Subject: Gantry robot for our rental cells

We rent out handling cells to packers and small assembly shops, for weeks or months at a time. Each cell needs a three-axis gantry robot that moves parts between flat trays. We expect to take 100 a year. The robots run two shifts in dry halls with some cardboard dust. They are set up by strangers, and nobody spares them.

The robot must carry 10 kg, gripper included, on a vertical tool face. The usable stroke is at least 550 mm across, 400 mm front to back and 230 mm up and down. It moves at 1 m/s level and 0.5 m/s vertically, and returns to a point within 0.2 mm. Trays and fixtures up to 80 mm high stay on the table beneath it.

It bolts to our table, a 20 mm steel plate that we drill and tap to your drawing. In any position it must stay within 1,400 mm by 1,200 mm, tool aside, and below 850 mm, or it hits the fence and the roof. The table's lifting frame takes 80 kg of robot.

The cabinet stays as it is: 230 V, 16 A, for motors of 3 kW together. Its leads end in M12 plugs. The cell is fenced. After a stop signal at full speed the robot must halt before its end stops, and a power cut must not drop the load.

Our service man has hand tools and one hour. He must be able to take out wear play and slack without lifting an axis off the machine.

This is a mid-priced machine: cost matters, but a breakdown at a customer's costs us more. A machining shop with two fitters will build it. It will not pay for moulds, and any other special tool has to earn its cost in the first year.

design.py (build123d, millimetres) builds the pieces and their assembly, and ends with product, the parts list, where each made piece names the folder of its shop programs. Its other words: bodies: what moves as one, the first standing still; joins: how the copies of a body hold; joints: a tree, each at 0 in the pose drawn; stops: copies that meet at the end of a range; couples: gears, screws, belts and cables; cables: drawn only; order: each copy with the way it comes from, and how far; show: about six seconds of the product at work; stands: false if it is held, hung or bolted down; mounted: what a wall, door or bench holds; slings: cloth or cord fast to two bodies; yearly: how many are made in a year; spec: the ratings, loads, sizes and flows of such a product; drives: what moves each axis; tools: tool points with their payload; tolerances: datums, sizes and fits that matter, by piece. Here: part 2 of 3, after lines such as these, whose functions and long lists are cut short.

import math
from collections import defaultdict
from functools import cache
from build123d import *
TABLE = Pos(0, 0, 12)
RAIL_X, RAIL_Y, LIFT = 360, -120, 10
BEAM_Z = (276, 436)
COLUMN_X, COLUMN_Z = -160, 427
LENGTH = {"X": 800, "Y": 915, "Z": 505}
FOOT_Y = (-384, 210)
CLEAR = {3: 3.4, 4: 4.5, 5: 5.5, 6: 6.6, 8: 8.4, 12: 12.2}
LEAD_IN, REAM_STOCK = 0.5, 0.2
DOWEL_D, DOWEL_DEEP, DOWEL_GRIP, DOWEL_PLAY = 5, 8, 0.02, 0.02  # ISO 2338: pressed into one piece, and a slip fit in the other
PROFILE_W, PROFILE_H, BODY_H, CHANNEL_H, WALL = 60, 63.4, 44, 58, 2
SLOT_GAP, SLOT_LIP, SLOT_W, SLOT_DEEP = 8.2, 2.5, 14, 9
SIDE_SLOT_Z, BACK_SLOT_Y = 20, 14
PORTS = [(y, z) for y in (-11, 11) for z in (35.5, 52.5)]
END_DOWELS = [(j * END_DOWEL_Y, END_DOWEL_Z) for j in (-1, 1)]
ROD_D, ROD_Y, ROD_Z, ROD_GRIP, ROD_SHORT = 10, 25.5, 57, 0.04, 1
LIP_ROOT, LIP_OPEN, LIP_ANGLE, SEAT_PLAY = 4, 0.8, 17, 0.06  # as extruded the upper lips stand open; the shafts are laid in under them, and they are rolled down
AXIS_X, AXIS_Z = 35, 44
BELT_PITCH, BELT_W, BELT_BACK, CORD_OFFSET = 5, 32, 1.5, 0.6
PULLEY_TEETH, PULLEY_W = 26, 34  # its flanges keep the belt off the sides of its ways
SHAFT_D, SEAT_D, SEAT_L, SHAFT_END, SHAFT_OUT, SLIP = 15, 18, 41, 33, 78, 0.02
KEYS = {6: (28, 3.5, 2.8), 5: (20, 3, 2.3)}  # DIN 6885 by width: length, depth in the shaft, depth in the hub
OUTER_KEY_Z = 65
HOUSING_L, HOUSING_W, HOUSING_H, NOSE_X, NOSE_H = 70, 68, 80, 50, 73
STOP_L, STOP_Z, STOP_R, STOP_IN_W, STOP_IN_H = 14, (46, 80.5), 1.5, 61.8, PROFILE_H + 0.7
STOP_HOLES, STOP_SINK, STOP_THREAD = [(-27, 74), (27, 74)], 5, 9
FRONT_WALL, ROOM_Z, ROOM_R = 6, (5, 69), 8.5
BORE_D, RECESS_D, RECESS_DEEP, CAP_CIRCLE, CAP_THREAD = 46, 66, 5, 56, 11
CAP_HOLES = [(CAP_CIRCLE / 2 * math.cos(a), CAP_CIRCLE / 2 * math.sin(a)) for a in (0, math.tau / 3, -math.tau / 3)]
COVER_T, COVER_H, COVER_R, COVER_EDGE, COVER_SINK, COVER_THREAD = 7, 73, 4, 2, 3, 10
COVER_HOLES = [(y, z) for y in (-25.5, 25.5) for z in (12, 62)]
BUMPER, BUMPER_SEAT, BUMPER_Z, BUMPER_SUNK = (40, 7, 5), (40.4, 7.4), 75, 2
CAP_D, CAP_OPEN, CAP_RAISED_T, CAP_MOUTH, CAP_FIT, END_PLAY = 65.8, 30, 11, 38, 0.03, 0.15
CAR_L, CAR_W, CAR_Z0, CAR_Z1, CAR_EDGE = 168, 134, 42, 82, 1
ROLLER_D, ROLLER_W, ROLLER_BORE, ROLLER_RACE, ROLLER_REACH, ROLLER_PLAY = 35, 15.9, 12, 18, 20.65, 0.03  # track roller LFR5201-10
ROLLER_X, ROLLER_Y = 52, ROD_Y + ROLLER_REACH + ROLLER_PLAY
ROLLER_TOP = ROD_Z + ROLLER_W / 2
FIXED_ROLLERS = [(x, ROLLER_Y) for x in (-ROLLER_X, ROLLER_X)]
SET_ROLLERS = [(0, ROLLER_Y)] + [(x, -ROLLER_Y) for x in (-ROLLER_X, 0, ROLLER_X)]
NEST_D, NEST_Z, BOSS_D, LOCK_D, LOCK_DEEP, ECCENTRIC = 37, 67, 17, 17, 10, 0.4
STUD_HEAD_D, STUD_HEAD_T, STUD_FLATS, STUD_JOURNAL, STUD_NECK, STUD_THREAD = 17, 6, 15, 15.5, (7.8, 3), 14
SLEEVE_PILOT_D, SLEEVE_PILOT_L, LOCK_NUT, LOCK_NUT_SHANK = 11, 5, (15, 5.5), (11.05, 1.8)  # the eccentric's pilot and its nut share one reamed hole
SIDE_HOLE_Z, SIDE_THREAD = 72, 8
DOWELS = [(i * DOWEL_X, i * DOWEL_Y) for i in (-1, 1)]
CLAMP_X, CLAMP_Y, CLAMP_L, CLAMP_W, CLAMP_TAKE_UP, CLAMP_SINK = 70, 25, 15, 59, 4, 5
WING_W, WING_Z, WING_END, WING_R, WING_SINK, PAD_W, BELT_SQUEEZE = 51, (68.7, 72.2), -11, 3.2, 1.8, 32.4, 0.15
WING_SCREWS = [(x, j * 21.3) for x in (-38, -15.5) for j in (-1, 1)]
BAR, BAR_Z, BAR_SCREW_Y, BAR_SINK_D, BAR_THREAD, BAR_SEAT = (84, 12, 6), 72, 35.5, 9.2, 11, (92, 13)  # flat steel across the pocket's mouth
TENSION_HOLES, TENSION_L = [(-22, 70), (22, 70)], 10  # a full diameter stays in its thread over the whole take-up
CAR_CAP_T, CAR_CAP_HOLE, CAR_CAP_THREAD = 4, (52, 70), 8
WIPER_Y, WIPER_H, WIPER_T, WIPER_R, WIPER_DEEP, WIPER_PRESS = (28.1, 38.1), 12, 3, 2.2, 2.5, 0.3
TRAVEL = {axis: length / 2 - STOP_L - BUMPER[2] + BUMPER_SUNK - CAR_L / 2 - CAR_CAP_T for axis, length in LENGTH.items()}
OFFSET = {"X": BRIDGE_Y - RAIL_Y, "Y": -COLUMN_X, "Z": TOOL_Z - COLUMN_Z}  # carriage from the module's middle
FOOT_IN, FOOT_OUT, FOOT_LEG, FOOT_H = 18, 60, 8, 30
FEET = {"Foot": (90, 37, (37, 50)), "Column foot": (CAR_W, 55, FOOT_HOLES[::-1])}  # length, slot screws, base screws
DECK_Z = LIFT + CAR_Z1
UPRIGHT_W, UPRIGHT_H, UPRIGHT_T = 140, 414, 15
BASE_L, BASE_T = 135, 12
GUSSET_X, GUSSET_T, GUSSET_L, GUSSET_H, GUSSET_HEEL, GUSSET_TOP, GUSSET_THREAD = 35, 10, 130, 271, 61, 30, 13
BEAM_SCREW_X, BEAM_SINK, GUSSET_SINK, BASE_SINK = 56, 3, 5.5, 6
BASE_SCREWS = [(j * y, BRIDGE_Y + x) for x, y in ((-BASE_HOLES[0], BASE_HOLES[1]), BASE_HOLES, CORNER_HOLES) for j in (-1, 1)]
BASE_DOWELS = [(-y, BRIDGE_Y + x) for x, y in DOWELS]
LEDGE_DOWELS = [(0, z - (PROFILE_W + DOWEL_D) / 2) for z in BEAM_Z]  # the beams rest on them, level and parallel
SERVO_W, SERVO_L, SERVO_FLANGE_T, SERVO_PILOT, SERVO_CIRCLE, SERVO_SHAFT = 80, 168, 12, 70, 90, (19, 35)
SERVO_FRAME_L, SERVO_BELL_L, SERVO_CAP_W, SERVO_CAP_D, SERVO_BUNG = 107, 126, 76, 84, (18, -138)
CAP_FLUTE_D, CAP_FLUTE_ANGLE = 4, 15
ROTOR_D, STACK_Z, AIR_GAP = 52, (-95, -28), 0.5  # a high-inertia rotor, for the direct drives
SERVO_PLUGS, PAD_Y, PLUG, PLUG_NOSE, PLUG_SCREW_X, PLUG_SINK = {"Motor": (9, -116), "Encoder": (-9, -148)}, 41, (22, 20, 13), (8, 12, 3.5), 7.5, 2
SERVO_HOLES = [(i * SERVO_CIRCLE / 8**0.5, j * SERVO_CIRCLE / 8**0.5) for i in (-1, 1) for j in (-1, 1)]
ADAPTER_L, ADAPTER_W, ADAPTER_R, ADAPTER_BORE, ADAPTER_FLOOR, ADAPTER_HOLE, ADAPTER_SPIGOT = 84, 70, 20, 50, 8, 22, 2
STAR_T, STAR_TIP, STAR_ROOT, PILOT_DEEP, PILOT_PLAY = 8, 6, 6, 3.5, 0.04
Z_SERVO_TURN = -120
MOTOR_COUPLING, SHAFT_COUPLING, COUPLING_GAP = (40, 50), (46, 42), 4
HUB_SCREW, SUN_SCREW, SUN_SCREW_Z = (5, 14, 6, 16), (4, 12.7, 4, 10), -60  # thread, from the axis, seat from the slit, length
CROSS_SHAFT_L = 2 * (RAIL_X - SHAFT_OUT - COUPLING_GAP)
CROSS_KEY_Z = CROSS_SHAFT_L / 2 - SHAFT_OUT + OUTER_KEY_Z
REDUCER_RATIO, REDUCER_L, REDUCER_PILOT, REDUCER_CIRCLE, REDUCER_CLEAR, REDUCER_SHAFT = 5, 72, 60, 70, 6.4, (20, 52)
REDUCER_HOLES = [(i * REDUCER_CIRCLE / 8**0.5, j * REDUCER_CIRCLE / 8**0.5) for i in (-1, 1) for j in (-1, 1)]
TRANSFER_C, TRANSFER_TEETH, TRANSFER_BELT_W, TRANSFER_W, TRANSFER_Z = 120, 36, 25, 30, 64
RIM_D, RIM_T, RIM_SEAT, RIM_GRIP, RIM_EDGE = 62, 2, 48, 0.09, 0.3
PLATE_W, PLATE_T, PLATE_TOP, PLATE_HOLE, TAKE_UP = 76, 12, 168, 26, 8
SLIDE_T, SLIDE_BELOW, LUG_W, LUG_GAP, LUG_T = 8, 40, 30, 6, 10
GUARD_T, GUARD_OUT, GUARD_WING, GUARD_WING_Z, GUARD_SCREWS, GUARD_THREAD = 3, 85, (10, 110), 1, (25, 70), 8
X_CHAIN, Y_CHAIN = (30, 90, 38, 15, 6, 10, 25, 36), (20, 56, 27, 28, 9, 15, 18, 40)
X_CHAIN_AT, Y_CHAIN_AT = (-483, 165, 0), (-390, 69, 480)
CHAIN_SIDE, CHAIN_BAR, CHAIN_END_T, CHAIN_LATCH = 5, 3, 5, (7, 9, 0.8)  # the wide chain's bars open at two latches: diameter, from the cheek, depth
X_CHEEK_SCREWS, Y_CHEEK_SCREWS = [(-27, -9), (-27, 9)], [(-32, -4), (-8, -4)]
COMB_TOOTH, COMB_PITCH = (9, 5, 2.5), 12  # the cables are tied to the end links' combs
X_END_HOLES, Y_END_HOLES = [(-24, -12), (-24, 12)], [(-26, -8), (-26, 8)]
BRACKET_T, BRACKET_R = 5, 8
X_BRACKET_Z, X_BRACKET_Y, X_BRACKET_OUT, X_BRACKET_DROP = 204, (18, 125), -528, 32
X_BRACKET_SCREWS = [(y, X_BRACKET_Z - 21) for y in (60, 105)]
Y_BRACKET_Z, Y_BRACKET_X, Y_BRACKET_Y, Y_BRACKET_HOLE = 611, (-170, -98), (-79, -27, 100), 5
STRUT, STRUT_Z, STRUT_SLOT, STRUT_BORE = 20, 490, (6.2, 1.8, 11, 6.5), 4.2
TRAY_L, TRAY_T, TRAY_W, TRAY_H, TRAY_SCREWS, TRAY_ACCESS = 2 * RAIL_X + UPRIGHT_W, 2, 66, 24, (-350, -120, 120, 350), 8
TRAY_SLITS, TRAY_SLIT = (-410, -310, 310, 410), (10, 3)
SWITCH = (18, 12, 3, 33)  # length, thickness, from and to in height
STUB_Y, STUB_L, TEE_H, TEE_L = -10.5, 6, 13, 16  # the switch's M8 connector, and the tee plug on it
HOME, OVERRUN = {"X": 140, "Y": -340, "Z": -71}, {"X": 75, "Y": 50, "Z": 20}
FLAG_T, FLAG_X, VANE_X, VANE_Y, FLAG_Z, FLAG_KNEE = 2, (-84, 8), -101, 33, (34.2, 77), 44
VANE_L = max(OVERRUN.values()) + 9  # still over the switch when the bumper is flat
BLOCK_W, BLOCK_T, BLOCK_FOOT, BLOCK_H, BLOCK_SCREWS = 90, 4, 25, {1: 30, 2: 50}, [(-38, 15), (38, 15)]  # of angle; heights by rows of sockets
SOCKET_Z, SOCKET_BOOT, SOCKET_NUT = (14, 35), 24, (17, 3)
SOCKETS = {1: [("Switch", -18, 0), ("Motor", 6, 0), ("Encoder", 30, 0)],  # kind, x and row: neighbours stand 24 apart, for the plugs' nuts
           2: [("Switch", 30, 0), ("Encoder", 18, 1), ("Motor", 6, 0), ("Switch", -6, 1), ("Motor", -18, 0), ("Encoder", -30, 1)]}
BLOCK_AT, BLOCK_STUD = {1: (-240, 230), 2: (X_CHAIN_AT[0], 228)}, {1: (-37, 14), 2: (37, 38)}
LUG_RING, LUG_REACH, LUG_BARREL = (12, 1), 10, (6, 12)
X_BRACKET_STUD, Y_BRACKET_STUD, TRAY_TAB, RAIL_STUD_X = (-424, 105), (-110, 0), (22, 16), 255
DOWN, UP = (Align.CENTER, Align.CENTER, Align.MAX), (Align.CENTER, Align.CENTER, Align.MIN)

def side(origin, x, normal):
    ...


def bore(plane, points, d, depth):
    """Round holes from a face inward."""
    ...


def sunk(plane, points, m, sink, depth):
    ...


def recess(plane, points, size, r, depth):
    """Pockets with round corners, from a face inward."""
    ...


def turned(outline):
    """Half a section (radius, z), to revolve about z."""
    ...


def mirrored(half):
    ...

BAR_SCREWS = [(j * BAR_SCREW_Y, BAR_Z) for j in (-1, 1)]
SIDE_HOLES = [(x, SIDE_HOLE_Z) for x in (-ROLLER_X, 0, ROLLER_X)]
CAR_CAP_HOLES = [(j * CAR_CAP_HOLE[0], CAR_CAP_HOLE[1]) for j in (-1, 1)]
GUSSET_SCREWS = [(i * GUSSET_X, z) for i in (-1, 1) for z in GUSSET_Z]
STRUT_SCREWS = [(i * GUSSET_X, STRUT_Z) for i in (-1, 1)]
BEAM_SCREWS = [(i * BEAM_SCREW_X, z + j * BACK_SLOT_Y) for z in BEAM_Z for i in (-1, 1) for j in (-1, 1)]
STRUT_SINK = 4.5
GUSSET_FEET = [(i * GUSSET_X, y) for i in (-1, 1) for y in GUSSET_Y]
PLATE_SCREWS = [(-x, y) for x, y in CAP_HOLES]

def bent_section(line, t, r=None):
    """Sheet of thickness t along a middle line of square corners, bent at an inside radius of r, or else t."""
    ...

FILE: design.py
# ---------------------------------------------------------------- cable ways and switches


def chain_pins(chain, top):
    """Pins (x, z) from the fixed end, and each link's heading; the upper run ends with its middle at the height top."""
    pitch, _, height, below, bend, above, step, _ = chain
    headings = [0] * below + [step * k for k in range(1, bend + 1)]
    rise = top - height / 2 - sum(pitch * math.sin(math.radians(a)) for a in headings)
    headings += [180 - math.degrees(math.asin(rise / (above - 2) / pitch))] * (above - 2) + [180, 180]
    pins = [(0, height / 2)]
    for a in headings:
        pins.append((pins[-1][0] + pitch * math.cos(math.radians(a)), pins[-1][1] + pitch * math.sin(math.radians(a))))
    return pins, headings


def end_links(place, chain, top, flip):
    pins, _ = chain_pins(chain, top)
    return place * Pos(0, 0, pins[0][1]), place * Pos(round(pins[-1][0], 1), 0, top) * Rot(flip, 0, 0)


def link_holes(link, holes):
    return [tuple(round(v, 1) for v in (link * Pos(*p)).position)[:2] for p in holes]


X_CHAIN_PLACE, Y_CHAIN_PLACE = Pos(*X_CHAIN_AT) * Rot(0, 0, -90), Pos(*Y_CHAIN_AT)
X_CHAIN_TOP, Y_CHAIN_TOP = X_BRACKET_Z - X_CHAIN[2] / 2, Y_BRACKET_Z + Y_CHAIN[2] / 2 - Y_CHAIN_AT[2]
X_END_LINKS, Y_END_LINKS = end_links(X_CHAIN_PLACE, X_CHAIN, X_CHAIN_TOP, 180), end_links(Y_CHAIN_PLACE, Y_CHAIN, Y_CHAIN_TOP, 0)
X_CHAIN_ANCHORS, X_CHAIN_SCREWS = (link_holes(link, X_END_HOLES) for link in X_END_LINKS)
Y_CHAIN_ANCHORS, Y_CHAIN_SCREWS = (link_holes(link, Y_END_HOLES) for link in Y_END_LINKS)


@cache
def strut_section():
    gap, lip, wide, deep = STRUT_SLOT
    with BuildSketch() as section:
        RectangleRounded(STRUT, STRUT, 1.5)
        with PolarLocations(STRUT / 2, 4):
            half = [(0, gap / 2), (-lip, gap / 2), (-lip, wide / 2), (-lip - 1.6, wide / 2), (-deep, 2.4)]
            Polygon(*half, *[(x, -y) for x, y in reversed(half)], align=None, mode=Mode.SUBTRACT)
        Circle(STRUT_BORE / 2, mode=Mode.SUBTRACT)
    return section.sketch


def make_tray_strut():
    with BuildPart() as strut:
        extrude(Plane.YZ * strut_section(), amount=TRAY_L / 2, both=True)
    return strut.part


TRAY_Y, TRAY_Z = UPRIGHT_T + STRUT, Y_CHAIN_AT[2] - TRAY_T
TRAY_STUD = (-TRAY_L / 2 - TRAY_TAB[0] + TRAY_TAB[1] / 2, TRAY_Z + TRAY_H - TRAY_TAB[1] / 2)
SLIT_Z = STRUT_Z + 3


def make_chain_tray():
    y0, y1, z = TRAY_Y + TRAY_T / 2, TRAY_Y + TRAY_W - TRAY_T / 2, TRAY_Z + TRAY_T / 2
    with BuildPart() as tray:
        extrude(Plane.YZ * bent_section([(y0, TRAY_Z + TRAY_H), (y0, z), (y1, z), (y1, TRAY_Z + TRAY_H)], TRAY_T), amount=TRAY_L / 2, both=True)
        with Locations((-TRAY_L / 2, y0, TRAY_Z + TRAY_H)):
            Box(TRAY_TAB[0], TRAY_T, TRAY_TAB[1], align=(Align.MAX, Align.CENTER, Align.MAX))  # for the earth stud
        front, rear = (side((0, y, 0), (1, 0, 0), (0, -1, 0)) for y in (TRAY_Y, TRAY_Y + TRAY_W - TRAY_T))
        bore(front, [(x, STRUT_Z) for x in TRAY_SCREWS] + [TRAY_STUD], CLEAR[5], TRAY_T)
        bore(rear, [(x, STRUT_Z) for x in TRAY_SCREWS], TRAY_ACCESS, TRAY_T)  # for the driver
        recess(rear, [(x, SLIT_Z) for x in TRAY_SLITS], TRAY_SLIT[::-1], TRAY_SLIT[1], TRAY_T)
        bore(Plane.XY.offset(TRAY_Z + TRAY_T), Y_CHAIN_ANCHORS, CLEAR[4], TRAY_T)
    return tray.part


X_BRACKET_IN = -RAIL_X - GUSSET_X - GUSSET_T / 2


def make_x_chain_bracket():
    x, z = X_BRACKET_IN - BRACKET_T / 2, X_BRACKET_Z + BRACKET_T / 2
    with BuildPart() as bracket:
        extrude(Plane.XZ.offset(-X_BRACKET_Y[0]) * bent_section([(X_BRACKET_OUT, z), (x, z), (x, X_BRACKET_Z - X_BRACKET_DROP)], BRACKET_T, BRACKET_R), amount=X_BRACKET_Y[1] - X_BRACKET_Y[0], dir=(0, 1, 0))
        bore(Plane.YZ.offset(X_BRACKET_IN), X_BRACKET_SCREWS, CLEAR[5], BRACKET_T)
        bore(Plane.XY.offset(X_BRACKET_Z + BRACKET_T), X_CHAIN_SCREWS + [X_BRACKET_STUD], CLEAR[5], BRACKET_T)
    return bracket.part


SADDLE_TOP = BEAM_Z[1] + CAR_W / 2
Y_BRACKET_SCREWS = [(COLUMN_X + x, -SIDE_HOLE_Z) for x in (0, ROLLER_X)]


def make_y_chain_bracket():
    (toe, post, tail), low, high = Y_BRACKET_Y, SADDLE_TOP + BRACKET_T / 2, Y_BRACKET_Z - BRACKET_T / 2
    with BuildPart() as bracket:
        extrude(Plane.YZ.offset(Y_BRACKET_X[0]) * bent_section([(toe, low), (post, low), (post, high), (tail, high)], BRACKET_T, BRACKET_R), amount=Y_BRACKET_X[1] - Y_BRACKET_X[0], dir=(1, 0, 0))
        bore(Plane.XY.offset(SADDLE_TOP + BRACKET_T), Y_BRACKET_SCREWS, Y_BRACKET_HOLE, BRACKET_T)
        bore(Plane.XY.offset(Y_BRACKET_Z), Y_CHAIN_SCREWS, Y_BRACKET_HOLE, BRACKET_T)
        bore(Plane.XY.offset(Y_BRACKET_Z), [Y_BRACKET_STUD], CLEAR[5], BRACKET_T)
    return bracket.part


def make_flag():
    """On the carriage's -y side; its vane passes 1.2 mm over the switches."""
    y, z = -CAR_W / 2 - FLAG_T / 2, FLAG_Z[0] + FLAG_T / 2
    with BuildPart() as flag:
        extrude(Plane.YZ.offset(VANE_X) * bent_section([(y, FLAG_KNEE + FLAG_T), (y, z), (-VANE_Y, z)], FLAG_T), amount=VANE_L, dir=(1, 0, 0))
        with Locations((FLAG_X[0], y, FLAG_Z[1])):
            Box(FLAG_X[1] - FLAG_X[0], FLAG_T, FLAG_Z[1] - FLAG_KNEE, align=(Align.MIN, Align.CENTER, Align.MAX))
        bore(Plane.XZ.offset(CAR_W / 2 + FLAG_T), SIDE_HOLES[:2], CLEAR[4], FLAG_T)
    return flag.part


def socket_holes(rows):
    return [(x, SOCKET_Z[row]) for _, x, row in SOCKETS[rows]]


BLOCK_PANEL, BLOCK_SOLE = Plane.XY.offset(BLOCK_T), side((0, BLOCK_T, 0), (-1, 0, 0), (0, 1, 0))


def make_socket_block(rows):
    """An angle: the cabinet's plugs come from -z, and the cables from +z, over its foot."""
    with BuildPart() as block:
        Box(BLOCK_W, BLOCK_H[rows], BLOCK_T, align=(Align.CENTER, Align.MIN, Align.MIN))
        Box(BLOCK_W, BLOCK_T, BLOCK_FOOT, align=(Align.CENTER, Align.MIN, Align.MIN))
        bore(BLOCK_PANEL, socket_holes(rows), CLEAR[12], BLOCK_T)  # M12 panel sockets, put in from behind
        bore(BLOCK_PANEL, [BLOCK_STUD[rows]], CLEAR[5], BLOCK_T)
        bore(BLOCK_SOLE, BLOCK_SCREWS, CLEAR[5], BLOCK_T)
    return block.part


# ---------------------------------------------------------------- bought parts

SOCKET_AF = {"ISO4762": {4: 3, 5: 4, 6: 5, 8: 6}, "ISO7380": {3: 2, 4: 2.5, 5: 3, 8: 5}, "ISO10642": {4: 2.5}, "ISO4026": {5: 2.5}}
HEAD = {"ISO4762": {4: (7, 4), 5: (8.5, 5), 6: (10, 6), 8: (13, 8)}, "ISO7380": {3: (5.7, 1.65), 4: (7.6, 2.2), 5: (9.5, 2.75), 8: (14, 4.4)}, "ISO10642": {4: (8.96, 0)}}
NUTS = {5: (8, 4.7), 6: (10, 5.2), 12: SOCKET_NUT}


def make_screw(norm, m, length):
    d, top = HEAD.get(norm, {}).get(m, (m, 0))
    neck = [(m / 2, (m - d) / 2), (d / 2, 0)] if norm == "ISO10642" else [(m / 2, 0)]
    shank = [(0, -length), (m / 2 - 0.5, -length), (m / 2, 0.5 - length), *neck]
    head = {"ISO4762": [(d / 2, 0), (d / 2, 0.9 * top), (0.45 * d, top)], "ISO7380": [(d / 2, 0), (d / 2, 0.15 * top), (0.42 * d, 0.55 * top), (0.22 * d, top)]}.get(norm, [])
    with BuildPart() as screw:
        revolve(turned(shank + head + [(0, top)]), axis=Axis.Z)
        if norm == "ISO4017":
            with BuildSketch():
                RegularPolygon(5, 6, major_radius=False)
            extrude(amount=4)
        else:
            with BuildSketch(Plane.XY.offset(top)):
                RegularPolygon(SOCKET_AF[norm][m] / 2, 6, major_radius=False)
            extrude(amount=-(0.55 * top or 2), mode=Mode.SUBTRACT)
    return screw.part


def make_nut(m):
    across, high = NUTS[m]
    with BuildPart() as nut:
        with BuildSketch():
            RegularPolygon(across / 2, 6, major_radius=False)
            Circle(m / 2, mode=Mode.SUBTRACT)
        extrude(amount=high)
    return nut.part


def make_lock_nut():
    """Its knurled shank is pressed into the carriage; its origin lies on the counterbore's floor."""
    (d, high), (shank, deep) = LOCK_NUT, LOCK_NUT_SHANK
    return make_revolved([(4, -deep), (shank / 2, -deep), (shank / 2, 0), (d / 2, 0), (d / 2, high), (4, high)])


def make_ring(bore_d, d, z0, z1):
    # Ball bearings are drawn as plain rings, without balls and seals
    with BuildPart() as ring:
        with Locations((0, 0, z0)):
            Cylinder(d / 2, z1 - z0, align=UP)
        bore(Plane.XY.offset(z1), [(0, 0)], bore_d, z1 - z0)
    return ring.part


def make_key(width):
    with BuildPart() as key:
        with BuildSketch():
            SlotOverall(KEYS[width][0], width)
        extrude(amount=width)
    return key.part


def make_dowel(length):
    with BuildPart() as dowel:
        Cylinder(DOWEL_D / 2, length, align=UP)
        chamfer(dowel.edges().filter_by(GeomType.CIRCLE), LEAD_IN)
    return dowel.part


def make_roller():
    """The grooved outer ring, with its seals."""
    with BuildPart() as roller:
        with BuildSketch(Plane.XZ):
            with Locations((ROLLER_RACE / 2, 0)):
                Rectangle((ROLLER_D - ROLLER_RACE) / 2, ROLLER_W, align=(Align.MIN, Align.MIN))
            with Locations((ROLLER_REACH, ROLLER_W / 2)):
                Circle(ROD_D / 2, mode=Mode.SUBTRACT)
            with Locations((12, 0), (12, ROLLER_W)):
                Rectangle(4, 1.2, mode=Mode.SUBTRACT)
        revolve(axis=Axis.Z)
    return roller.part


def make_slot_nut(m, small=False):
    """Its origin lies in the profile's face. A sprung ball keeps the large one where it is put, in an upright slot too."""
    half = [(2.9, -0.4), (2.9, -1.8), (5.2, -1.8), (5.2, -3.3), (3.2, -5.3)] if small else [(3.9, -0.5), (3.9, -SLOT_LIP), (6.7, -SLOT_LIP), (6.7, -7.5)]
    with BuildPart() as nut:
        with BuildSketch(Plane.YZ):
            Polygon(*mirrored(half)[::-1], align=None)
        extrude(amount=5 if small else 8, both=True)
        Hole(m / 2)
        if not small:
            with Locations((5.5, 0, 1.8 - SLOT_DEEP)):
                Sphere(1.8)
    return nut.part


def slit_hub(end, depth, d, screw):
    """A slit on +x from the end inward, and the hole of the screw across it, whose head is on +y."""
    m, x, seat, length = screw
    with Locations(end):
        Box(d / 2, 1.2, 2 * depth, align=(Align.MIN, Align.CENTER, Align.MAX), mode=Mode.SUBTRACT)
    across = side((x, seat, end.offset(-depth).origin.Z), (1, 0, 0), (0, 1, 0))
    bore(across.offset(d), [(0, 0)], HEAD["ISO4762"][m][0] + 0.5, d)
    bore(across, [(0, 0)], CLEAR[m], seat)
    bore(across, [(0, 0)], m, d)


def make_coupling(size, bores, keyed=False):
    # Two slit clamping hubs and the two disc packs between them are drawn as one piece
    d, length = size
    with BuildPart() as coupling:
        Cylinder(d / 2, length)
        chamfer(coupling.edges().filter_by(GeomType.CIRCLE), 0.8)
        for way, hole in zip((-1, 1), bores):
            end = side((0, 0, way * length / 2), (1, 0, 0), (0, 0, way))
            bore(end, [(0, 0)], hole, length / 2 - 0.5)
            add(make_ring(d - 8, d + 2, way * 4 - 0.75, way * 4 + 0.75), mode=Mode.SUBTRACT)
            slit_hub(end, length / 4 - 2, d, HUB_SCREW)
            if keyed:
                with Locations(end):
                    Box(hole / 2 + KEYS[5][2], 5, length / 2 - 0.5, align=(Align.MAX, Align.CENTER, Align.MAX), mode=Mode.SUBTRACT)
    return coupling.part


def servo_frame(across):
    with BuildSketch() as frame:
        Rectangle(across, across)
        chamfer(frame.vertices(), 0.19 * across)
        with Locations(*SERVO_HOLES):
            Circle(6, mode=Mode.SUBTRACT)
    return frame.sketch


def servo_cap(less):
    """The encoder's cover: a round with four flats, fluted at its corners."""
    with BuildSketch() as cap:
        Circle((SERVO_CAP_D - less) / 2)
        Rectangle(SERVO_CAP_W - less, SERVO_CAP_W - less, mode=Mode.INTERSECT)
        with Locations(*SERVO_HOLES):
            Circle(6, mode=Mode.SUBTRACT)
        for way in (-1, 1) if not less else ():
            with PolarLocations(SERVO_CAP_D / 2 + CAP_FLUTE_D / 4, 4, 45 + way * CAP_FLUTE_ANGLE):
                Circle(CAP_FLUTE_D / 2, mode=Mode.SUBTRACT)
    return cap.sketch


PLUG_SEATS = {kind: side((x, PAD_Y, z), (-1, 0, 0), (0, 1, 0)) for kind, (x, z) in SERVO_PLUGS.items()}
PLUG_SCREWS, PLUG_THREAD = [(i * PLUG_SCREW_X, 0) for i in (-1, 1)], 6


def plug_nose(play=0):
    """One corner is cut, so that it goes in one way only."""
    with BuildSketch() as nose:
        Rectangle(PLUG_NOSE[0] + play, PLUG_NOSE[1] + play)
        chamfer(nose.vertices().sort_by_distance((PLUG_NOSE[0], PLUG_NOSE[1], 0))[0], 3)
    return nose.sketch


def make_servo_case():
    """The shaft points along +z from the flange's face; the sockets for power and encoder are on +y."""
    with BuildPart() as case:
        with BuildSketch():
            RectangleRounded(SERVO_W, SERVO_W, 5)
        extrude(amount=-SERVO_FLANGE_T)
        Cylinder(SERVO_PILOT / 2, 3, align=UP)
        bore(Plane.XY, SERVO_HOLES, CLEAR[6], SERVO_FLANGE_T)
        for outline, start, end in ((servo_frame(SERVO_W - 1), SERVO_FLANGE_T, SERVO_FRAME_L), (servo_frame(SERVO_W - 2.5), SERVO_FRAME_L, SERVO_FRAME_L + 1),
                                    (servo_frame(SERVO_W), SERVO_FRAME_L + 1, SERVO_BELL_L), (servo_cap(0), SERVO_BELL_L, SERVO_L - 3), (servo_cap(5), SERVO_L - 3, SERVO_L)):
            extrude(Plane.XY.offset(-start) * outline, amount=end - start, dir=(0, 0, -1))
        bore(side((0, 0, -SERVO_L), (1, 0, 0), (0, 0, -1)), [(x * 0.62, y * 0.62) for x, y in SERVO_HOLES], 6, 1.5)
        with Locations(side((0, -SERVO_CAP_W / 2, SERVO_BUNG[1]), (1, 0, 0), (0, -1, 0))):
            Cylinder(SERVO_BUNG[0] / 2, 1.5, align=UP)
        for seat in PLUG_SEATS.values():
            with BuildSketch(seat):
                RectangleRounded(PLUG[0], PLUG[1] - 1, 3)
            extrude(amount=-PLUG_THREAD - 2)
            extrude(seat * plug_nose(0.2), amount=PLUG_NOSE[2] + 0.5, dir=(0, -1, 0), mode=Mode.SUBTRACT)
            bore(seat, PLUG_SCREWS, 3, PLUG_THREAD)
        # Seats of the bearings, the stator, the brake and the encoder
        revolve(turned([(0, 3), (10.5, 3), (10.5, -5), (23.5, -5), (23.5, -19), (36, -19), (36, -106), (17.5, -106), (17.5, -117), (32, -117), (32, -164), (0, -164)]), axis=Axis.Z, mode=Mode.SUBTRACT)
    return case.part


def make_servo_plug():
    """Angled and moulded on its cable, which leaves along +y."""
    with BuildPart() as plug:
        with BuildSketch():
            RectangleRounded(*PLUG[:2], 3)
        extrude(amount=PLUG[2])
        chamfer(plug.edges().group_by(Axis.Z)[-1], 0.8)
        extrude(plug_nose(), amount=PLUG_NOSE[2], dir=(0, 0, -1))
        sunk(Plane.XY.offset(PLUG[2]), PLUG_SCREWS, 3, PLUG_SINK, PLUG[2])
    return plug.part


def make_revolved(outline):
    with BuildPart() as piece:
        revolve(turned(outline), axis=Axis.Z)
    return piece.part


def make_servo_stator():
    (rear, front), r = STACK_Z, ROTOR_D / 2 + AIR_GAP
    return make_revolved([(r, rear), (r + 1, rear), (r + 1, rear - 8), (34.5, rear - 8), (34.5, rear), (36, rear), (36, front), (34.5, front), (34.5, front + 7), (r + 1, front + 7), (r + 1, front), (r, front)])


def make_servo_rotor():
    (rear, front), r, length = STACK_Z, SERVO_SHAFT[0] / 2, SERVO_SHAFT[1]
    return make_revolved([(0, -153), (18, -153), (18, -152), (4, -152), (4, -143), (7.47, -143), (7.47, -105.8), (11, -105.8), (11, rear), (ROTOR_D / 2, rear), (ROTOR_D / 2, front), (12.5, front),
                          (12.5, -19.2), (9.97, -19.2), (9.97, 3), (r, 3), (r, length - 0.5), (r - 0.5, length), (0, length)])


def make_servo_encoder():
    """Housing round the rotor's code disc, with the reading board behind it."""
    return make_revolved([(5, -146), (5, -150), (19.5, -150), (19.5, -155), (0, -155), (0, -157), (21, -157), (21, -164), (23, -164), (23, -146)])


def make_servo_brake():
    return make_revolved([(8, -144), (31, -144), (31, -139), (29, -139), (29, -136), (32, -136), (32, -117), (19, -117), (19, -119), (8, -119)])


def make_reducer_housing():
    with BuildPart() as housing:
        with BuildSketch():
            RectangleRounded(SERVO_W, SERVO_W, 5)
        extrude(amount=-10)
        Cylinder(38, 32, align=DOWN)
        Cylinder(REDUCER_PILOT / 2, 3, align=UP)
        revolve(turned([(0, 3), (10.03, 3), (10.03, -13), (28, -13), (28, -32), (0, -32)]), axis=Axis.Z, mode=Mode.SUBTRACT)
        bore(Plane.XY, REDUCER_HOLES, 6, 9)
    return housing.part


def make_reducer_input():
    face = side((0, 0, -REDUCER_L), (1, 0, 0), (0, 0, -1))
    with BuildPart() as housing:
        with BuildSketch(face):
            RectangleRounded(SERVO_W, SERVO_W, 5)
        extrude(amount=-14)
        with Locations(face):
            Cylinder(39, REDUCER_L - 32, align=DOWN)
        bore(face, [(0, 0)], SERVO_PILOT + PILOT_PLAY, PILOT_DEEP)
        bore(face, [(0, 0)], 44, 26)
        bore(face, [(0, 0)], 32.06, REDUCER_L - 32)
        bore(face, SERVO_HOLES, 6, 14)
        bore(side((SUN_SCREW[1], SERVO_W / 2, SUN_SCREW_Z), (1, 0, 0), (0, 1, 0)), [(0, 0)], 8, SERVO_W / 2)
    return housing.part


def make_reducer_sun():
    r = SERVO_SHAFT[0] / 2
    with BuildPart() as sun:
        revolve(turned([(0, -36), (r, -36), (r, -66), (16, -66), (16, -32.5), (6.9, -32.5), (6.9, -19), (0, -19)]), axis=Axis.Z)
        slit_hub(side((0, 0, -66), (1, 0, 0), (0, 0, -1)), 66 + SUN_SCREW_Z, 32, SUN_SCREW)
    return sun.part


def make_reducer_carrier():
    # The output shaft, its key, the carrier and three planets without teeth are drawn as one piece
    d, length = REDUCER_SHAFT
    with BuildPart() as carrier:
        revolve(turned([(0, -18), (26, -18), (26, -13.2), (d / 2, -13.2), (d / 2, length - 0.5), (d / 2 - 0.5, length), (0, length)]), axis=Axis.Z)
        with Locations((0, 0, -18)):
            with PolarLocations(17.5, 3):
                Cylinder(10.3, 13, align=DOWN)
        with BuildSketch(side((d / 2 - KEYS[6][1], 0, length - 16), (0, 0, 1), (1, 0, 0))):
            SlotOverall(KEYS[6][0], 6)
        extrude(amount=6)
    return carrier.part


def make_cable_chain(chain, top, latched=False):
    # Sold by length; its hinged links are drawn as one piece
    pitch, width, height, *_, step, _ = chain
    pins, headings = chain_pins(chain, top)
    links = [Pos(*pin) * Rot(0, 0, a) for pin, a in zip(pins, headings)]
    h, notch, inside = height / 2, height / 2 * math.tan(math.radians(step / 2)) + 0.5, width / 2 - CHAIN_SIDE
    cheek = [(0.5, -h), (pitch - 0.5, -h), (pitch - 0.5, 0), (pitch - notch, h), (notch, h), (0.5, 0)]
    laid = lambda link, outline: [tuple((link * Pos(*p)).position)[:2] for p in outline]
    rims = [[(0, h + z)] + [p for link in links for p in laid(link, [(pitch / 2, z)])] + [(pins[-1][0], top - z)] for z in (5 - h, h - 5)]
    slab = lambda outline, y0, y1: Solid.extrude(Face(Wire.make_polygon([(x, y0, z) for x, z in outline])), (0, y1 - y0, 0))
    with BuildPart() as bar:
        Box(0.58 * pitch, 2 * inside, CHAIN_BAR, align=DOWN)
        if latched:
            bore(Plane.XY, [(0, way * (inside - CHAIN_LATCH[1])) for way in (-1, 1)], CHAIN_LATCH[0], CHAIN_LATCH[2])
    with BuildPart() as cable_chain:
        add([Pos(x, 0, z) * Rot(0, -a, 0) * Rot(turn, 0, 0) * Pos(pitch / 2, 0, h - 0.3) * bar.part.solid() for (x, z), a in zip(pins, headings) for turn in (0, 180)]
            + [slab(laid(link, cheek), way * inside, way * width / 2) for link in links for way in (-1, 1)]
            + [slab(rims[0] + rims[1][::-1], way * (inside + 1), way * (width / 2 - 1.5)) for way in (-1, 1)], clean=False)
    return cable_chain.part


def cheek_faces(chain):
    return [side((0, way * chain[1] / 2, 0), (1, 0, 0), (0, way, 0)) for way in (-1, 1)]


def cheek_spots(face, screws):
    return [(x, z * face.y_dir.Z) for x, z in screws]


def make_end_link(chain, holes, d, screws, comb=True):
    """From the chain's last pin toward -x, with its floor below."""
    _, width, height, *_, length = chain
    with BuildPart() as link:
        with BuildSketch(Plane.XZ) as cheek:
            Rectangle(length, height, align=(Align.MAX, Align.CENTER))
            chamfer(cheek.vertices(), 2)
        extrude(amount=width / 2, both=True)
        with Locations((-length / 2, 0, CHAIN_END_T)):
            Box(length, width - 2 * CHAIN_SIDE, height, mode=Mode.SUBTRACT)
        bore(Plane.XY.offset(CHAIN_END_T - height / 2), holes, d, CHAIN_END_T)
        if comb:
            with Locations((-length, 0, CHAIN_END_T - height / 2)):
                with GridLocations(0, COMB_PITCH, 1, width // COMB_PITCH):
                    Box(*COMB_TOOTH, align=(Align.MAX, Align.CENTER, Align.MAX))
        for face in cheek_faces(chain):
            bore(face, cheek_spots(face, screws), 4, CHAIN_SIDE)
    return link.part


def make_switch():
    """Its origin is its screw in the profile's face; the sensing face is on +y."""
    length, thick, low, high = SWITCH
    with BuildPart() as switch:
        with BuildSketch():
            with Locations((0, (low + high) / 2 - SIDE_SLOT_Z)):
                RectangleRounded(length, high - low, 1.5)
        extrude(amount=thick)
        Hole(CLEAR[4] / 2)
        with Locations((0, STUB_Y, thick)):
            Cylinder(4, STUB_L, align=UP)
    return switch.part


def make_switch_plug():
    """A keyed M8 tee with a captive nut, moulded on its axis's cable."""
    with BuildPart() as plug:
        revolve(turned([(4, 0), (5, 0), (5, 8), (4.5, 8), (4.5, TEE_H + 4), (0, TEE_H + 4), (0, STUB_L + 1), (4, STUB_L + 1)]), axis=Axis.Z)
        with Locations(Pos(0, 0, TEE_H) * Rot(0, 90, 0)):
            Cylinder(3.5, TEE_L)
    return plug.part


def make_socket():
    """Its flange seats behind the panel and its nut in front, at z = 0; its cable is moulded into the boot."""
    with BuildPart() as socket:
        revolve(turned([(0, -SOCKET_BOOT), (4.5, -SOCKET_BOOT), (5.2, -BLOCK_T - 3), (8, -BLOCK_T - 3), (8, -BLOCK_T), (6, -BLOCK_T), (6, 12), (4.2, 12), (4.2, 4), (0, 4)]), axis=Axis.Z)
        with Locations((3.8, 0, 4)):
            Box(1.6, 1.4, 8, align=UP)
    return socket.part


def make_earth_lug():
    """A toothed ring, with its barrel bent up."""
    (d, t), (barrel, high) = LUG_RING, LUG_BARREL
    with BuildPart() as lug:
        Cylinder(d / 2, t, align=UP)
        Box(LUG_REACH, barrel - 1, t, align=(Align.MIN, Align.CENTER, Align.MIN))
        with Locations((LUG_REACH, 0)):
            Cylinder(barrel / 2, high, align=UP)
        Hole(CLEAR[5] / 2)
    return lug.part


# ---------------------------------------------------------------- places, bodies and order

places, bodies, joins, order, screws, mounted = defaultdict(list), defaultdict(list, base=[]), [], [], {}, []


def point(place, *xyz):
    return [round(v, 4) for v in (TABLE * place * Pos(*xyz)).position]


def heading(place, *xyz):
    return [round(v, 4) for v in (Rot(*place.orientation) * Pos(*xyz)).position]


def copies(piece, spots, body):
    places[piece] += spots
    names = [f"{piece}-{len(places[piece]) - k}" for k in reversed(range(len(spots)))]
    bodies[body] += names
    return names


def step(steps, names, way, travel):
    steps.append({"put": names, "from": way, "travel": travel} if steps else {"put": names})
    return names


def fit(steps, piece, spots, body, come=(0, 0, 1), travel=40):
    """Copies that go in together, from the side come of the first."""
    return step(steps, copies(piece, spots, body), heading(spots[0], *come), travel)


SCREW_KIND = {"ISO4762": "Cap", "ISO7380": "Button", "ISO10642": "Countersunk", "ISO4026": "Set", "ISO4017": "Jack"}


def fit_screws(steps, norm, m, length, face, points, body, travel=None, kind=None):
    # Short screws come with a locking patch; the longer ones and the roller studs get medium thread lock from the bottle
    name = f"{kind or SCREW_KIND[norm]} screw M{m}x{length}" + " with thread lock" * (length < 2.5 * m)
    screws[name] = (norm, m, length)
    return fit(steps, name, [face * Pos(*p) for p in points], body, travel=travel or length + 10)


def fit_group(steps, name, built, way, travel):
    steps.append({"group": name, "steps": built})
    steps.append({"put": ["@" + name], "from": way, "travel": travel})


def on(place, origin, x, normal):
    return place * side(origin, x, normal).location


def flank(module, way, out=0, x=0):
    """The side of a module: x along it, y up, z outward."""
    return on(module, (x, way * (PROFILE_W / 2 + out), 0), (-way, 0, 0), (0, way, 0))


def fit_dowels(steps, face, points, host, body, piece="Dowel"):
    for dowel in fit(steps, piece, [face * Pos(*p, -DOWEL_DEEP) for p in points], body, travel=20):
        joins.append([dowel, host, "press"])

def build_carriage(name, at, body):
    steps = []
    carriage, = fit(steps, "Carriage", [at], body)
    for nut in fit(steps, "Lock nut", [at * Pos(x, y, CAR_Z1 - LOCK_DEEP) for x, y in SET_ROLLERS], body, travel=20):
        joins.append([nut, carriage, "press"])
    seat, rollers = at * Pos(0, 0, ROLLER_TOP - ROLLER_W), []
    spots = [seat * Pos(x, y) for x, y in FIXED_ROLLERS] + [seat * Pos(x - ECCENTRIC, y) for x, y in SET_ROLLERS]
    for k, (spot, (_, y)) in enumerate(zip(spots, FIXED_ROLLERS + SET_ROLLERS), 1):
        wheel = f"{name} roller {k}"
        outer, _ = step(steps, copies("Track roller", [spot], wheel) + copies("Track roller inner ring", [spot], body), heading(at, 0, 0, -1), 40)
        rollers.append({"wheel": wheel, "at": spot * Pos(0, 0, ROLLER_W / 2), "ring": outer, "side": y > 0})
    fit(steps, "Roller stud", spots[:2], body, (0, 0, -1))
    fit(steps, "Eccentric sleeve", spots[2:], body, (0, 0, -1))
    fit_screws(steps, "ISO7380", 8, 35, on(seat, (0, 0, -STUD_HEAD_T), (1, 0, 0), (0, 0, -1)), [(x, -y) for x, y in SET_ROLLERS], body, kind="Lock")
    jaws = []
    for end in (at, at * Rot(0, 0, 180)):
        built, clamp = [], end * Pos(CLAMP_X, 0, 0)
        jaws += fit(built, "Clamp jaw", [clamp], body)
        fit(built, "Clamp plate", [clamp], body, travel=15)
        fit_screws(built, "ISO7380", 3, 6, clamp * Pos(0, 0, WING_Z[1] - WING_SINK), WING_SCREWS, body)
        fit_group(steps, jaws[-1].lower(), built, heading(end, 1, 0, 0), 70)
        fit_screws(steps, "ISO4762", 5, 12, clamp * Pos(0, 0, CAR_Z1 - CLAMP_SINK), [(0, -CLAMP_Y), (0, CLAMP_Y)], body)
        face = on(end, (CAR_L / 2, 0, 0), (0, 1, 0), (1, 0, 0))
        fit(steps, "Tension bar", [face * Pos(0, BAR_Z, -BAR[2] / 2)], body, travel=15)
        fit_screws(steps, "ISO10642", 4, 16, face * Pos(0, 0, (HEAD["ISO10642"][4][0] - BAR_SINK_D) / 2), BAR_SCREWS, body)
        fit_screws(steps, "ISO4026", 5, TENSION_L, face * Pos(0, 0, CLAMP_X + CLAMP_L / 2 + TENSION_L - CAR_L / 2), TENSION_HOLES, body)
        fit(steps, "Wiper", [face * Pos(way * ROD_Y, ROD_Z, -WIPER_DEEP) * Rot(0, 0, 90 - 90 * way) for way in (-1, 1)], body)
        fit(steps, "Carriage cap", [face], body)
        fit_screws(steps, "ISO7380", 4, 10, face * Pos(0, 0, CAR_CAP_T), CAR_CAP_HOLES, body)
    return steps, carriage, jaws, rollers


def fit_key(steps, shaft, width, d, z, body):
    return fit(steps, f"Key {width}x{width}", [on(shaft, (d / 2 - KEYS[width][1], 0, z), (0, 0, 1), (1, 0, 0))], body, travel=15)


def build_end(steps, name, end, turn, ends, long_side, drive_side, raised, body, wheel):
    """Housing, pulley and bearing caps at one end of a module; drive_side takes an adapter or a plate."""
    built, front = [], on(end, (0, 0, 0), (0, -1, 0), (-1, 0, 0))
    housing, = fit(built, "End housing", [end], body)
    fit_dowels(built, front, END_DOWELS, housing, body)
    block, = fit(built, "Stop block", [front], body)
    fit_screws(built, "ISO4762", 4, 16, front * Pos(0, 0, STOP_L - STOP_SINK), STOP_HOLES, body)
    bumper, = fit(built, "Bumper", [front * Pos(0, BUMPER_Z, STOP_L - BUMPER_SUNK)], body, travel=10)
    joins.append([bumper, block, "glue"])
    fit_group(steps, f"{name} housing", built, heading(end, 1, 0, 0), 40)
    fit_screws(steps, "ISO4762", 6, 20, on(end, (FRONT_WALL, 0, 0), (0, 1, 0), (1, 0, 0)), PORTS, body, travel=90)
    axes = {way: on(end, (AXIS_X, 0, AXIS_Z), (1, 0, 0), (0, way, 0)) for way in (-1, 1)}
    spindle, built = axes[long_side] * Rot(0, 0, turn), []
    shaft, = fit(built, ("Idler shaft", "Drive shaft", "Through shaft")[ends], [spindle], wheel)
    fit_key(built, spindle, 6, SEAT_D, 0, wheel)
    pulley, = fit(built, "Pulley", [spindle], wheel, travel=100)
    for axis in axes.values():
        fit(built, "Pulley flange", [axis * Pos(0, 0, PULLEY_W / 2 + 0.05)], wheel, travel=70)
        race = [axis * Pos(0, 0, SEAT_L / 2)]
        _, inner = step(built, copies("Bearing outer ring", race, body) + copies("Bearing inner ring", race, wheel), heading(axis, 0, 0, 1), 70)
        joins.append([inner, shaft, "press"])
    fit_group(steps, f"{name} pulley", built, heading(spindle, 0, 0, 1), 130)
    for way, axis in axes.items():
        high, seat = raised and way != drive_side, axis * Pos(0, 0, HOUSING_W / 2 - RECESS_DEEP)
        fit(steps, "Raised bearing cap" if high else "Bearing cap", [seat], body, travel=70)
        if way != drive_side:
            fit_screws(steps, *(("ISO4762", 5, 20) if high else ("ISO7380", 5, 12)), seat * Pos(0, 0, CAP_RAISED_T if high else RECESS_DEEP), CAP_HOLES, body)
    return {"axes": axes, "spindle": spindle, "shaft": shaft, "pulley": pulley, "bumper": bumper, "wheel": wheel}


def switch_places(axis):
    """Both limits and home, along the module."""
    return -TRAVEL[axis] + VANE_X + OVERRUN[axis], HOME[axis], TRAVEL[axis] + VANE_X + VANE_L - OVERRUN[axis]


def build_module(name, at, body, mover, wheel, ends, long_side, drive_side, nuts, switches=None, earth=()):
    """One belt module, driven at its +x end. switches: the module's frame, turned so that they are on its -y side."""
    axis, steps = name[0], []
    length, along = LENGTH[axis], heading(at, 1, 0, 0)
    profile, = fit(steps, f"{axis} profile", [at], body)
    rods, slope = [], math.radians(LIP_ANGLE)
    for way in (-1, 1):
        rods += step(steps, copies(f"{axis} guide shaft", [at * Pos(0, way * ROD_Y, ROD_Z) * Rot(0, 90, 0)], body), heading(at, 0, way * math.cos(slope), math.sin(slope)), 20)
        joins.append([rods[-1], profile, "crimp"])
    spots = [flank(switches, -1, x=x) * Pos(0, SIDE_SLOT_Z) for x in switch_places(axis)] if switches else []
    step(steps, copies("Slot nut M6", nuts, body) + copies("Slot nut M4", spots, body) + copies("Earth slot nut", list(earth), body), along, length)
    built, carriage, jaws, rollers = build_carriage(name, at * Pos(OFFSET[axis], 0, 0), mover)
    caps = [f"Carriage cap-{len(places['Carriage cap']) - k}" for k in (1, 0)]
    fit_group(steps, f"{name} carriage", built, along, length / 2 - OFFSET[axis] + CAR_L)
    turn = 0 if (length / 2 + OFFSET[axis]) % BELT_PITCH else 90
    tips = at * Pos(length / 2, 0, 0), at * Rot(0, 0, 180) * Pos(length / 2, 0, 0)
    drive = build_end(steps, f"{name} drive", tips[0], turn, ends, long_side, drive_side, axis != "X", body, wheel)
    idler = build_end(steps, f"{name} idler", tips[1], turn, 0, 1, 0, axis != "X", body, f"{name} idler")
    belt, = copies(f"{axis} belt", [on(at, (0, 0, AXIS_Z), (1, 0, 0), (0, -1, 0))], body)
    steps.append({"put": [belt], "in_place": "threaded"})
    for tip in tips:
        face = on(tip, (HOUSING_L, 0, 0), (0, 1, 0), (1, 0, 0))
        fit(steps, "End cover", [face], body)
        fit_screws(steps, "ISO4762", 5, 12, face * Pos(0, 0, COVER_T - COVER_SINK), COVER_HOLES, body)
    if switches:
        fit(steps, "Proximity switch", spots, body, travel=50)
        fit_screws(steps, "ISO4762", 4, 20, flank(switches, -1, SWITCH[1]), [(x, SIDE_SLOT_Z) for x in switch_places(axis)], body)
        fit(steps, "Switch plug", [spot * Pos(0, STUB_Y, SWITCH[1]) for spot in spots], body, travel=15)
        rider = on(at, (OFFSET[axis], 0, 0), heading(at.inverse() * switches, 1, 0, 0), (0, 0, 1))
        fit(steps, "Flag", [rider], mover, (0, -1, 0), 50)
        fit_screws(steps, "ISO7380", 4, 8, flank(rider, -1, (CAR_W - PROFILE_W) / 2 + FLAG_T), SIDE_HOLES[:2], mover)
    return {"steps": steps, "at": at, "body": body, "drive": drive, "idler": idler, "belt": belt, "carriage": carriage, "jaws": jaws, "caps": caps, "switches": spots, "rollers": rollers, "rods": rods}


def foot_nuts(at, kind, stations):
    return [flank(at, way, x=x + i * FEET[kind][1]) * Pos(0, SIDE_SLOT_Z) for way in (-1, 1) for x in stations for i in (-1, 1)]


def foot_places(at, stations):
    return [at * Pos(x, 0, 0) * Rot(0, 0, turn) for turn in (0, 180) for x in stations]


def clamp_foot(steps, foot, kind, body):
    fit_screws(steps, "ISO4762", 6, 16, flank(foot, 1, FOOT_LEG), [(i * FEET[kind][1], SIDE_SLOT_Z) for i in (-1, 1)], body)


def bolt_foot(steps, foot, kind, body):
    x, y = FEET[kind][2]
    return fit_screws(steps, "ISO4762", 6, 20, foot, [(-x, y), (x, y)], body, kind="Table" if body == "base" else None)


SERVO_PARTS = ("case", "stator", "front bearing", "rear bearing", "encoder")


def fit_servo(at, kind, body, wheel, holes=SERVO_HOLES):
    fixed = [copies(f"{kind} {part}", [at], body)[0] for part in SERVO_PARTS + ("brake",) * (kind == "Brake servo")]
    rotor, = copies(f"{kind} rotor", [at], wheel)
    built = [{"put": fixed + [rotor]}]
    for plug, seat in PLUG_SEATS.items():
        fit(built, f"{plug} plug", [at * seat.location], body, travel=15)
        fit_screws(built, "ISO7380", 3, 16, at * seat.offset(PLUG[2] - PLUG_SINK).location, PLUG_SCREWS, body)
    fit_group(order, rotor.lower(), built, heading(at, 0, 0, -1), 60)
    fit_screws(order, "ISO4762", 6, 20, on(at, (0, 0, -SERVO_FLANGE_T), (1, 0, 0), (0, 0, -1)), holes, body)
    return {"at": at, "by": [fixed[0], rotor]}


def fit_hub_screws(steps, at, screw, heights, body):
    m, x, seat, length = screw
    fit_screws(steps, "ISO4762", m, length, on(at, (x, seat, 0), (0, 0, 1), (0, 1, 0)), [(z, 0) for z in heights], body, travel=50)


def fit_coupling(piece, size, at, body, way, travel):
    built = []
    coupling, = fit(built, piece, [at], body)
    fit_hub_screws(built, at, HUB_SCREW, hub_screw_heights(size), body)
    fit_group(order, coupling.lower(), built, way, travel)
    return coupling


def hub_screw_heights(size):
    return -size[1] / 4 - 2, size[1] / 4 + 2


def fit_direct_drive(module, turn, kind, servo_turn):
    """Adapter, coupling and servo on a module's -y side."""
    drive, body = module["drive"], module["body"]
    seat = drive["axes"][-1] * Pos(0, 0, HOUSING_W / 2) * Rot(0, 0, turn)
    fit(order, "Motor adapter", [seat], body, travel=60)
    fit_screws(order, "ISO4762", 5, 20, seat * Pos(0, 0, ADAPTER_FLOOR), CAP_HOLES, body, travel=100)
    coupling = fit_coupling("Motor coupling", MOTOR_COUPLING, seat * Pos(0, 0, ADAPTER_L - SERVO_SHAFT[1] - 2) * Rot(0, 180, 0), drive["wheel"], heading(seat, 0, 0, 1), 70)
    servo = fit_servo(seat * Pos(0, 0, ADAPTER_L) * Rot(180, 0, 0) * Rot(0, 0, servo_turn), kind, body, drive["wheel"])
    joins.extend([[coupling, drive["shaft"], "clamp"], [coupling, servo["by"][1], "clamp"]])
    return servo


def fit_earth_lugs(face, turns, body):
    lugs = [face * Pos(0, 0, k * LUG_RING[1]) * Rot(0, 0, turn) for k, turn in enumerate(turns)]
    for lug in lugs:
        fit(order, "Earth lug", [lug], body, travel=15)
    return lugs


def fit_earth_stud(face, thick, turns, body):
    """A screw from behind a wall, and on its bare face the lugs and a nut."""
    fit_screws(order, "ISO7380", 5, 12 if thick + len(turns) < 6 else 16, face * Pos(0, 0, -thick) * Rot(180, 0, 0), [(0, 0)], body)
    lugs = fit_earth_lugs(face, turns, body)
    fit(order, "Nut M5", [face * Pos(0, 0, len(turns) * LUG_RING[1])], body, travel=15)
    return lugs


# Rails, with the keyed cross shaft between their rear pulleys
rails = []
for name, way in (("X left", -1), ("X right", 1)):
    at, stations = side((way * RAIL_X, RAIL_Y, LIFT), (0, 1, 0), (0, 0, 1)).location, [y - RAIL_Y for y in FOOT_Y]
    left = way < 0
    earth = [flank(at, -1, x=RAIL_STUD_X) * Pos(0, SIDE_SLOT_Z)] * left
    rail = build_module(name, at, "base", "bridge", "X drive pulleys", 1 + left, 1, int(left), foot_nuts(at, "Foot", stations), at if left else None, earth)
    fit_key(rail["steps"], rail["drive"]["spindle"], 5, SHAFT_D, way * OUTER_KEY_Z, "X drive pulleys")
    for foot in foot_places(at, stations):
        mounted += fit(rail["steps"], "Foot", [foot], "base", (0, 1, 0))
        clamp_foot(rail["steps"], foot, "Foot", "base")
    fit_group(order, name, rail["steps"], [1, 0, 0], 150)
    for foot in foot_places(at, stations):
        mounted += bolt_foot(order, foot, "Foot", "base")
    rails.append(rail)
    if left:
        rail_lug, = fit_earth_lugs(earth[0], [-90], "base")
        fit_screws(order, "ISO7380", 5, 8, earth[0] * Pos(0, 0, LUG_RING[1]), [(0, 0)], "base")
        built, middle, reach = [], rail["drive"]["spindle"] * Pos(0, 0, -RAIL_X), (CROSS_SHAFT_L + COUPLING_GAP) / 2
        shaft, = fit(built, "Cross shaft", [middle], "X drive pulleys")
        for end in (-1, 1):
            fit_key(built, middle, 5, SHAFT_D, end * CROSS_KEY_Z, "X drive pulleys")
        cross = [fit_coupling("Keyed coupling", SHAFT_COUPLING, middle * Pos(0, 0, reach) * Rot(0, 180, 0), "X drive pulleys", [1, 0, 0], 50), shaft]
        fit_group(order, "cross shaft", built, [1, 0, 0], 40)
        cross.append(fit_coupling("Keyed coupling", SHAFT_COUPLING, middle * Pos(0, 0, -reach) * Rot(0, 180, 0), "X drive pulleys", [1, 0, 0], 50))
joins += [[cross[0], rails[0]["drive"]["shaft"], "clamp"], [cross[0], cross[1], "clamp"], [cross[2], cross[1], "clamp"], [cross[2], rails[1]["drive"]["shaft"], "clamp"]]

# X drive: servo and reducer above the cross shaft, and a short belt down to the left pulley shaft
transfer = rails[0]["drive"]["axes"][1] * Pos(0, 0, HOUSING_W / 2) * Rot(0, 0, 180)
fit(order, "Transfer plate", [transfer], "base", travel=60)
fit_screws(order, "ISO4762", 5, 20, transfer * Pos(0, 0, PLATE_T - GUSSET_SINK), PLATE_SCREWS, "base")
upper = transfer * Pos(0, TRANSFER_C, 0)
fit(order, "Motor plate", [upper], "base", (0, 0, -1))
reducer = upper * Pos(0, 0, -SLIDE_T)
*_, sun, carrier = step(order, [copies(f"Reducer {part}", [reducer], body)[0] for part, body in (("housing", "base"), ("input housing", "base"), ("sun", "X rotor"), ("carrier", "X reducer output"))], [1, 0, 0], 70)
fit_screws(order, "ISO4762", 6, 20, upper * Pos(0, 0, PLATE_T - BASE_SINK), REDUCER_HOLES, "base")
built, jack = [], on(transfer, (0, PLATE_TOP, PLATE_T / 2), (1, 0, 0), (0, 1, 0))
fit_screws(built, "ISO4017", 6, 25, jack * Pos(0, 0, 25), [(0, 0)], "base")
fit(built, "Nut M6", [jack * Pos(0, 0, LUG_GAP + LUG_T)], "base", (0, 0, -1), 25)
fit_group(order, "jack screw", built, heading(jack, 0, 0, 1), 35)
x_servo = fit_servo(reducer * Pos(0, 0, -REDUCER_L) * Rot(0, 0, 180), "Servo", "base", "X rotor")
fit_hub_screws(order, reducer, SUN_SCREW, [SUN_SCREW_Z], "X rotor")
joins.append([sun, x_servo["by"][1], "clamp"])
fit_key(order, rails[0]["drive"]["spindle"], 5, SHAFT_D, OUTER_KEY_Z, "X drive pulleys")
transfer_pulleys = []
for piece, at, d, wheel in (("Driven pulley", rails[0]["drive"]["spindle"] * Pos(0, 0, TRANSFER_Z), SHAFT_D, "X drive pulleys"),
                            ("Reducer pulley", upper * Pos(0, 0, TRANSFER_Z - HOUSING_W / 2), REDUCER_SHAFT[0], "X reducer output")):
    built = []
    transfer_pulleys += fit(built, piece, [at], wheel)
    for flip in (0, 180):
        joins.append([*fit(built, "Transfer flange", [at * Rot(flip, 0, 0) * Pos(0, 0, TRANSFER_W / 2 - RIM_T)], wheel), transfer_pulleys[-1], "press"])
    fit_group(order, piece, built, [-1, 0, 0], 50)
    fit_screws(order, "ISO4026", 5, 12, on(at, (0, d / 2 + 12, 0), (1, 0, 0), (0, 1, 0)), [(0, 0)], wheel)
order.append({"put": copies("Transfer belt", [transfer * Pos(0, TRANSFER_C / 2, TRANSFER_Z - HOUSING_W / 2) * Rot(0, 0, 90)], "base"), "in_place": "wound"})
fit(order, "Transfer cover", [transfer], "base", travel=70)
for way in (-1, 1):
    fit_screws(order, "ISO7380", 4, 8, on(transfer, (way * (PLATE_W / 2 + GUARD_T), 0, PLATE_T / 2), (0, 1, 0), (way, 0, 0)), [(y, 0) for y in GUARD_SCREWS], "base")

# Uprights
for way, rail in zip((-1, 1), rails):
    built, at = [], Pos(way * RAIL_X, 0, 0)
    fit_dowels(order, at * Pos(0, 0, DECK_Z), BASE_DOWELS, rail["carriage"], "bridge")
    fit(built, "Upright base", [at * Pos(0, 0, DECK_Z)], "bridge")
    for i in (-1, 1):
        fit(built, "Chain gusset" if way == i == -1 else "Gusset", [on(at, (i * GUSSET_X, 0, 0), (0, 1, 0), (1, 0, 0))], "bridge", (0, 1, 0))
    fit_screws(built, "ISO4762", 5, 16, on(at, (0, 0, DECK_Z + GUSSET_SINK), (-1, 0, 0), (0, 0, -1)), GUSSET_FEET, "bridge")
    upright, = fit(built, "Upright", [at * Plane.XZ.location], "bridge")
    fit_dowels(built, at * Plane.XZ.location, LEDGE_DOWELS, upright, "bridge")
    fit_screws(built, "ISO4762", 5, 20, at * Plane.XZ.offset(-GUSSET_SINK).location, GUSSET_SCREWS, "bridge")
    fit_group(order, f"upright {way + 2}", built, [0, 0, 1], 60)
    fit_screws(order, "ISO4762", 6, 16, at * Pos(0, 0, DECK_Z + BASE_T - BASE_SINK), BASE_SCREWS, "bridge")

# Beams, with the coupling between their left pulleys; it has no keys, so that the two carriages can be set in line
beams = []
for name, z in zip(("Y lower", "Y upper"), BEAM_Z):
    at, top = side((0, 0, z), (-1, 0, 0), (0, -1, 0)).location, z == BEAM_Z[1]
    spots = [(way * RAIL_X + x, h) for way in (-1, 1) for x, h in BEAM_SCREWS if abs(h - z) < PROFILE_W]
    back = side((0, 0, 0), (-1, 0, 0), (0, 1, 0)).location
    beam = build_module(name, at, "bridge", "saddle", "Y drive pulleys", 1 + top, -1, -top, [back * Pos(*p) for p in spots], None if top else at * Rot(0, 0, 180))
    fit_group(order, name, beam["steps"], [0, 0, 1] if top else [0, -1, 0], 150)
    fit_screws(order, "ISO4762", 6, 20, back * Pos(0, 0, UPRIGHT_T - BEAM_SINK), spots, "bridge")
    beams.append(beam)
    if not top:
        coupling = fit_coupling("Shaft coupling", SHAFT_COUPLING, beam["drive"]["axes"][-1] * Pos(0, 0, (BEAM_Z[1] - BEAM_Z[0]) / 2) * Rot(0, 0, -90), "Y drive pulleys", [0, 0, 1], 50)
joins += [[coupling, beam["drive"]["shaft"], "clamp"] for beam in beams]
y_servo = fit_direct_drive(beams[1], 0, "Servo", 0)

# Column, on four feet across the two Y carriages
at, stations = side((COLUMN_X, -CAR_Z1 - LIFT, COLUMN_Z), (0, 0, 1), (0, -1, 0)).location, [z - COLUMN_Z for z in BEAM_Z]
fit_dowels(order, beams[1]["at"] * Pos(OFFSET["Y"], 0, CAR_Z1), DOWELS, beams[1]["carriage"], "saddle", "Column dowel")
for foot in foot_places(at, stations):
    fit(order, "Column foot", [foot], "saddle")
    bolt_foot(order, foot, "Column foot", "saddle")
column = build_module("Z", at, "saddle", "tool carriage", "Z drive pulley", 1, -1, -1, foot_nuts(at, "Column foot", stations), at)
fit_group(order, "Z", column["steps"], [0, -1, 0], 100)
for foot in foot_places(at, stations):
    clamp_foot(order, foot, "Column foot", "saddle")
z_servo = fit_direct_drive(column, Z_SERVO_TURN, "Brake servo", 180)

# Tray, brackets, sockets, chains and earth studs
here, built = Location(), []
strut_back = side((0, TRAY_Y, 0), (-1, 0, 0), (0, 1, 0)).location
strut_spots = [(way * RAIL_X + x, z) for way in (-1, 1) for x, z in STRUT_SCREWS]
fit(built, "Tray strut", [Pos(0, UPRIGHT_T + STRUT / 2, STRUT_Z)], "bridge")
fit(built, "Slot nut M5", [Plane.XZ.offset(-UPRIGHT_T).location * Pos(*p) for p in strut_spots] + [strut_back * Pos(x, STRUT_Z) for x in TRAY_SCREWS], "bridge", (1, 0, 0), TRAY_L)
fit(built, "Chain tray", [here], "bridge", (0, 1, 0))
fit_screws(built, "ISO7380", 5, 8, strut_back * Pos(0, 0, TRAY_T), [(x, STRUT_Z) for x in TRAY_SCREWS], "bridge")
fit_group(order, "tray", built, [0, 1, 0], 100)
fit_screws(order, "ISO4762", 5, 16, Plane.XZ.offset(-STRUT_SINK).location, strut_spots, "bridge")
fit(order, "Y chain bracket", [here], "saddle", travel=40)
fit_screws(order, "ISO7380", 4, 10, Pos(0, 0, SADDLE_TOP + BRACKET_T), Y_BRACKET_SCREWS, "saddle")
fit(order, "X chain bracket", [here], "bridge", (-1, 0, 0), 60)
fit_screws(order, "ISO7380", 5, 12, on(here, (X_BRACKET_IN - BRACKET_T, 0, 0), (0, -1, 0), (-1, 0, 0)), [(-y, z) for y, z in X_BRACKET_SCREWS], "bridge")


def fit_end_link(piece, chain, link, cheek_screws, body):
    built = []
    name, = fit(built, piece, [link], body)
    for face in cheek_faces(chain) if cheek_screws else ():
        fit_screws(built, "ISO7380", 4, 6, link * face.location, cheek_spots(face, cheek_screws), body)
    fit_group(order, name.lower(), built, heading(link, 0, 0, 1), 40)
    return name


for link, cheek_screws, z, spots, length, body in zip(Y_END_LINKS, ([], Y_CHEEK_SCREWS), (TRAY_Z, Y_BRACKET_Z - BRACKET_T), (Y_CHAIN_ANCHORS, Y_CHAIN_SCREWS), (6, 10), ("bridge", "saddle")):
    fit_end_link("Y chain end link", Y_CHAIN, link, cheek_screws, body)
    fit_screws(order, "ISO7380", 4, length, on(here, (0, 0, z), (1, 0, 0), (0, 0, -1)), [(x, -y) for x, y in spots], body)
blocks, block_lugs = {rows: side((x, y, 0), (1, 0, 0), (0, -1, 0)).location for rows, (x, y) in BLOCK_AT.items()}, {}
